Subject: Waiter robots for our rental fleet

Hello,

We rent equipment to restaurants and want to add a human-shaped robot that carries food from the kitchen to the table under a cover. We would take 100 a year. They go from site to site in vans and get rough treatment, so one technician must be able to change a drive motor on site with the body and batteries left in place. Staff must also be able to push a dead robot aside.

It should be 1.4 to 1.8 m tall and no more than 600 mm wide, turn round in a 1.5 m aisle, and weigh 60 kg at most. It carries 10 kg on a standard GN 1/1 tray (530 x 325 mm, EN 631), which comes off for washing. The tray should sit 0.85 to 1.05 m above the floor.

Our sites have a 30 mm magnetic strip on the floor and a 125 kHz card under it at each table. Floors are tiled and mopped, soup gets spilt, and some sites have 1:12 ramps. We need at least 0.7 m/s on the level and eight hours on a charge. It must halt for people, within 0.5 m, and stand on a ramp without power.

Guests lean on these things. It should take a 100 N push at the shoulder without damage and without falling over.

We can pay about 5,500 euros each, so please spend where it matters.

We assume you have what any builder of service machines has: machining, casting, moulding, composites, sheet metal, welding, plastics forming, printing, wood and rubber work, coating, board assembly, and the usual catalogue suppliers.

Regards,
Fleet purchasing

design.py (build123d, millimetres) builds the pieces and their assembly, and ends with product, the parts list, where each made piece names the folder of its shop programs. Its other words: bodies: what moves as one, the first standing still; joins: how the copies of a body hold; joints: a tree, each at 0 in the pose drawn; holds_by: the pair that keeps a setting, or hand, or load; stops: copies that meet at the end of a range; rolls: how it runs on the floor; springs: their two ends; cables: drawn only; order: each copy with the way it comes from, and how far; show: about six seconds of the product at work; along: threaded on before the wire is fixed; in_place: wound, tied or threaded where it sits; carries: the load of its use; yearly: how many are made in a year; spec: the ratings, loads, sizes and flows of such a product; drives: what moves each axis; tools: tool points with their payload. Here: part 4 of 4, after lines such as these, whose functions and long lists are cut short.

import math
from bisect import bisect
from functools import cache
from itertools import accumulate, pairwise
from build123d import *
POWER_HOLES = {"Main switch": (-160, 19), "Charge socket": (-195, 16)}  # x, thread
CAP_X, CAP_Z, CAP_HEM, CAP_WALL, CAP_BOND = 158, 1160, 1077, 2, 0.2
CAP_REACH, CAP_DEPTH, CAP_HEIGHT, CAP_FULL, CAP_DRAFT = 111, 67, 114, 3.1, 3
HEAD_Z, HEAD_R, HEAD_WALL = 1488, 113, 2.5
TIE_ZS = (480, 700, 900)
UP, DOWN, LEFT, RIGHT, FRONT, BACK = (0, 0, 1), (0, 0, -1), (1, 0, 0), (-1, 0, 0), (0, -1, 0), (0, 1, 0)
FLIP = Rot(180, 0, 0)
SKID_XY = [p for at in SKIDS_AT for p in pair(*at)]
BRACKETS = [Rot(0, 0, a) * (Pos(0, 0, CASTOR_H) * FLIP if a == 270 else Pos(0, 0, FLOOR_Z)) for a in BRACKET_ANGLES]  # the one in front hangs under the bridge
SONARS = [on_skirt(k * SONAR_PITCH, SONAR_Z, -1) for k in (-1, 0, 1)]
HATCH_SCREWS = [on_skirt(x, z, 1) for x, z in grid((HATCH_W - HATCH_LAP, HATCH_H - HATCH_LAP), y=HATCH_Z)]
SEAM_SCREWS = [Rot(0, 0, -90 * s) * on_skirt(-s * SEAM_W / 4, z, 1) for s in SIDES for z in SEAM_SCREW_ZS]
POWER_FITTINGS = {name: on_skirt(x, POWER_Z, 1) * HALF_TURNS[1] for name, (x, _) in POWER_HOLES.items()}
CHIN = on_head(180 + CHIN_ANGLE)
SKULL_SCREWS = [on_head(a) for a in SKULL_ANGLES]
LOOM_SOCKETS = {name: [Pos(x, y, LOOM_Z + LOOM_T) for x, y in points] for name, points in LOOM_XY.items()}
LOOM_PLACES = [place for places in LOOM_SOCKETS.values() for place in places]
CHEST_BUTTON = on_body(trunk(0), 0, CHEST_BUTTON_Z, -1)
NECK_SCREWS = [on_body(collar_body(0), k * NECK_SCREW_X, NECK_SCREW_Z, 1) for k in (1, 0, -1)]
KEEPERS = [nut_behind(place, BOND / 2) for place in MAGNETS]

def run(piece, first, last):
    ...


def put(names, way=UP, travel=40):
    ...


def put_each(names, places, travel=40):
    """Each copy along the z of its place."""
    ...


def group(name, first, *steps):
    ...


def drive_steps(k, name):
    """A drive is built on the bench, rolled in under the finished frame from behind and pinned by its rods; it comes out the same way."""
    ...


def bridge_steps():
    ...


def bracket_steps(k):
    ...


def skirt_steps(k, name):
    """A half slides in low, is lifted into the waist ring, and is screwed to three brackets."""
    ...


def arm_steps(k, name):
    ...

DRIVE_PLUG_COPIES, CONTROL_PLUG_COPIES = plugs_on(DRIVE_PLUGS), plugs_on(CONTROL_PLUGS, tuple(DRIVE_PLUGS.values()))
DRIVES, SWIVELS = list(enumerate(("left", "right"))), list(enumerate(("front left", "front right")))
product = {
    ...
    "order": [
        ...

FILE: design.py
        put(run("Skid", 1, len(SKID_XY)), DOWN, 20), *bridge_steps(),
        *(step for k in range(len(BRACKETS)) for step in bracket_steps(k)),
        put(run("Long pillar", 1, 5)), put(run("Post screw", 1, 5), DOWN, 20),
        group("drive board", "Drive board-1", put(DRIVE_PLUG_COPIES)),
        group("lower deck", "Lower deck-1", put(run("Deck nut", 1, 4) + run("Standoff", 1, 4), DOWN), put(run("Deck grommet", 1, 2)),
              put(run("Wheel guard", 1, 2), UP, 90), put(run("Guard screw", 1, 4)), put(run("Short pillar", 1, 4)), put(run("Post screw", 11, 14), DOWN),
              put("@drive board", UP, 100), put(run("Board screw", 1, 4))),
        put("@lower deck", UP, 160), put(run("Post screw", 6, 10)),
        put("Battery box-1", UP, 70), put(run("Box screw", 1, 4), UP, 70), put("Battery mat-1", UP, 70),
        put("Battery-1", UP, 200), put("Battery-2", UP, 200), {"put": run("Battery strap", 1, 2), "in_place": "tied"},
        put(run("Terminal boot", 1, 3) + ["Fuse holder-1"], UP, 20), put("Terminal screw-1"),
        group("column", "Column foot-1", put("Column-1"), put(["Shoulder bar-1", "Loom plate-1"], FRONT),
              put([copy for name, places in LOOM_SOCKETS.items() for copy in run(name, 1, len(places))], UP, 20), put(run("Loom nut", 1, len(LOOM_PLACES)), DOWN, 20)),
        put("@column", UP, 120), put(run("Foot screw", 1, 4)),
        group("control board", "Control board-1", put(CONTROL_PLUG_COPIES)),
        group("upper deck", "Upper deck-1", put(run("Standoff", 5, 8), DOWN), put("@control board"), put(run("Board screw", 5, 8)),
              put(["Voice module-1", "Radio receiver-1"]), put(run("Module screw", 1, 4))),
        put("@upper deck"), put(run("Post screw", 15, 18)), {"put": run("Cable tie", 1, len(TIE_ZS)), "in_place": "tied"},
        *(step for k, name in DRIVES for step in drive_steps(k, name)),
        group("chest", "Torso front-1", *put_each(["Chest button-1", "Chest nut-1"], [CHEST_BUTTON, CHEST_BUTTON * FLIP]), *put_each(run("Magnet", 1, 4), KEEPERS, 10)),
        group("torso", "Torso back-1", put(run("Speaker", 1, 2), FRONT), put(run("Speaker screw", 1, 8), BACK, 20), put(run("Short pillar", 5, 6), FRONT),
              put(run("Stay washer", 1, 2), BACK, 20), put(run("Post screw", 19, 20), BACK, 20), put("Stop button-1", BACK, 60), put("Stop nut-1", FRONT, 50),
              put("Touch panel-1", BACK, 50), put("Screen clamp-1", FRONT, 50), put(run("Screen screw", 1, 2), FRONT),
              put(run("Torso rib", 1, 2), FRONT, 20), put("@chest", FRONT), put("Waist ring-1", DOWN)),
        put("@torso", UP, 420), put(run("Stay bolt", 1, 2), FRONT, 200),
        group("skirt back", "Skirt back-1", *put_each(run("Hatch nut", 1, 4), [p * FLIP for p in HATCH_SCREWS], 20),
              *put_each([f"{name}-1" for name in POWER_HOLES], POWER_FITTINGS.values(), 60),
              *put_each(["Switch nut-1", "Power nut-1"], [p * FLIP for p in POWER_FITTINGS.values()], 50)),
        *skirt_steps(0, "skirt back"),
        group("skirt front", "Skirt front-1", put("Seam strip-1", RIGHT), put("Seam strip-2", LEFT), *put_each(run("Seam nut", 1, 6), [p * FLIP for p in SEAM_SCREWS], 20),
              *put_each(run("Sonar", 1, 3), SONARS), *put_each(run("Sonar nut", 1, 3), [p * FLIP for p in SONARS])),
        *skirt_steps(1, "skirt front"), *put_each(run("Seam screw", 1, 6), SEAM_SCREWS, 20),
        *(step for k, name in DRIVES for step in arm_steps(k, name)),
        group("eyes", "Face mask-1", put(run("Eye nut", 1, 4), BACK, 20), put(run("Eye", 1, 2), BACK), put(run("Eye screw", 1, 4), BACK, 20)),
        group("face", "Head front-1", put("Visor-1", BACK, 130), *put_each(["Chin lamp-1", "Chin nut-1"], [CHIN, CHIN * FLIP], 25), put("@eyes", BACK, 130)),
        group("head", "Neck-1", put("Head frame-1"), put(run("Head screw", 1, 2), UP, 20), put("@face", FRONT, 130), put("Head back-1", BACK, 130),
              *put_each(run("Head screw", 3, 4), SKULL_SCREWS, 20)),
        put("@head", UP, 120), *put_each(run("Head screw", 5, 7), NECK_SCREWS, 20),
        group("breast", "Breast plate-1", *put_each(run("Keeper", 1, 4), KEEPERS, 10)), put("@breast", FRONT, 100),
        group("sensor bar", "Sensor bar-1", put(run("Bar grommet", 1, 2), BACK, 20), put(run("Tray sensor", 1, 4), FRONT, 50),
              {"put": run("Tray sensor nut", 1, 4), "path": [[0, 28, 0], [0, 0, 40]]}, put(run("Bar plug", 1, 2))),
        group("carrier", "Tray carrier-1", put(run("Tab nut", 1, 3), BACK, 10), put(run("Bar stud", 1, 4), UP, 70), put(run("Bar nut", 1, 4), DOWN), put(run("Tray pad", 1, 3))),
        put(run("Tray spacer", 1, 4)), put("@carrier", UP, 70), put(run("Tray screw", 1, 4)),
        put("@sensor bar", DOWN, 70), put(run("Bar screw", 1, 3), FRONT, 20), put(run("Bar nut", 5, 8), DOWN), put("Tray-1"),
        {"put": ["Cover hood-1", "Cover lid-1"], "path": [[0, 0, 20], [0, -350, 0]]},
        put("Hatch-1", BACK, 60), *put_each(run("Hatch screw", 1, 4), HATCH_SCREWS, 20),
    ],
    "show": [{"light": True, "seconds": 0.5}, {"move": {"roll": 700}, "seconds": 2}, {"move": {"lid": 90}, "seconds": 1.2},
             {"move": {"lid": 0, **{f"{name} swivel": 180 for _, name in SWIVELS}}, "seconds": 1}, {"move": {"roll": 0}, "seconds": 2}],
    # The 100 N are a shove that the frame must bear. Standing free, and unable to roll away, the robot starts to tip at 51 N from the side,
    # 63 N from behind with a full tray and 45 N from the front with none; skids and hem then hold 63 to 100 N. No base under this skirt holds 100 N all round.
    "spec": {"size": [2 * (CAP_X + CAP_REACH), None, HEAD_Z + HEAD_R], "grams": 54000, "volts": 24, "watts": 45, "run_hours": 8,
             "loads": [{"on": "Shoulder bar-1", "newtons": 100, "way": FRONT}]},
}
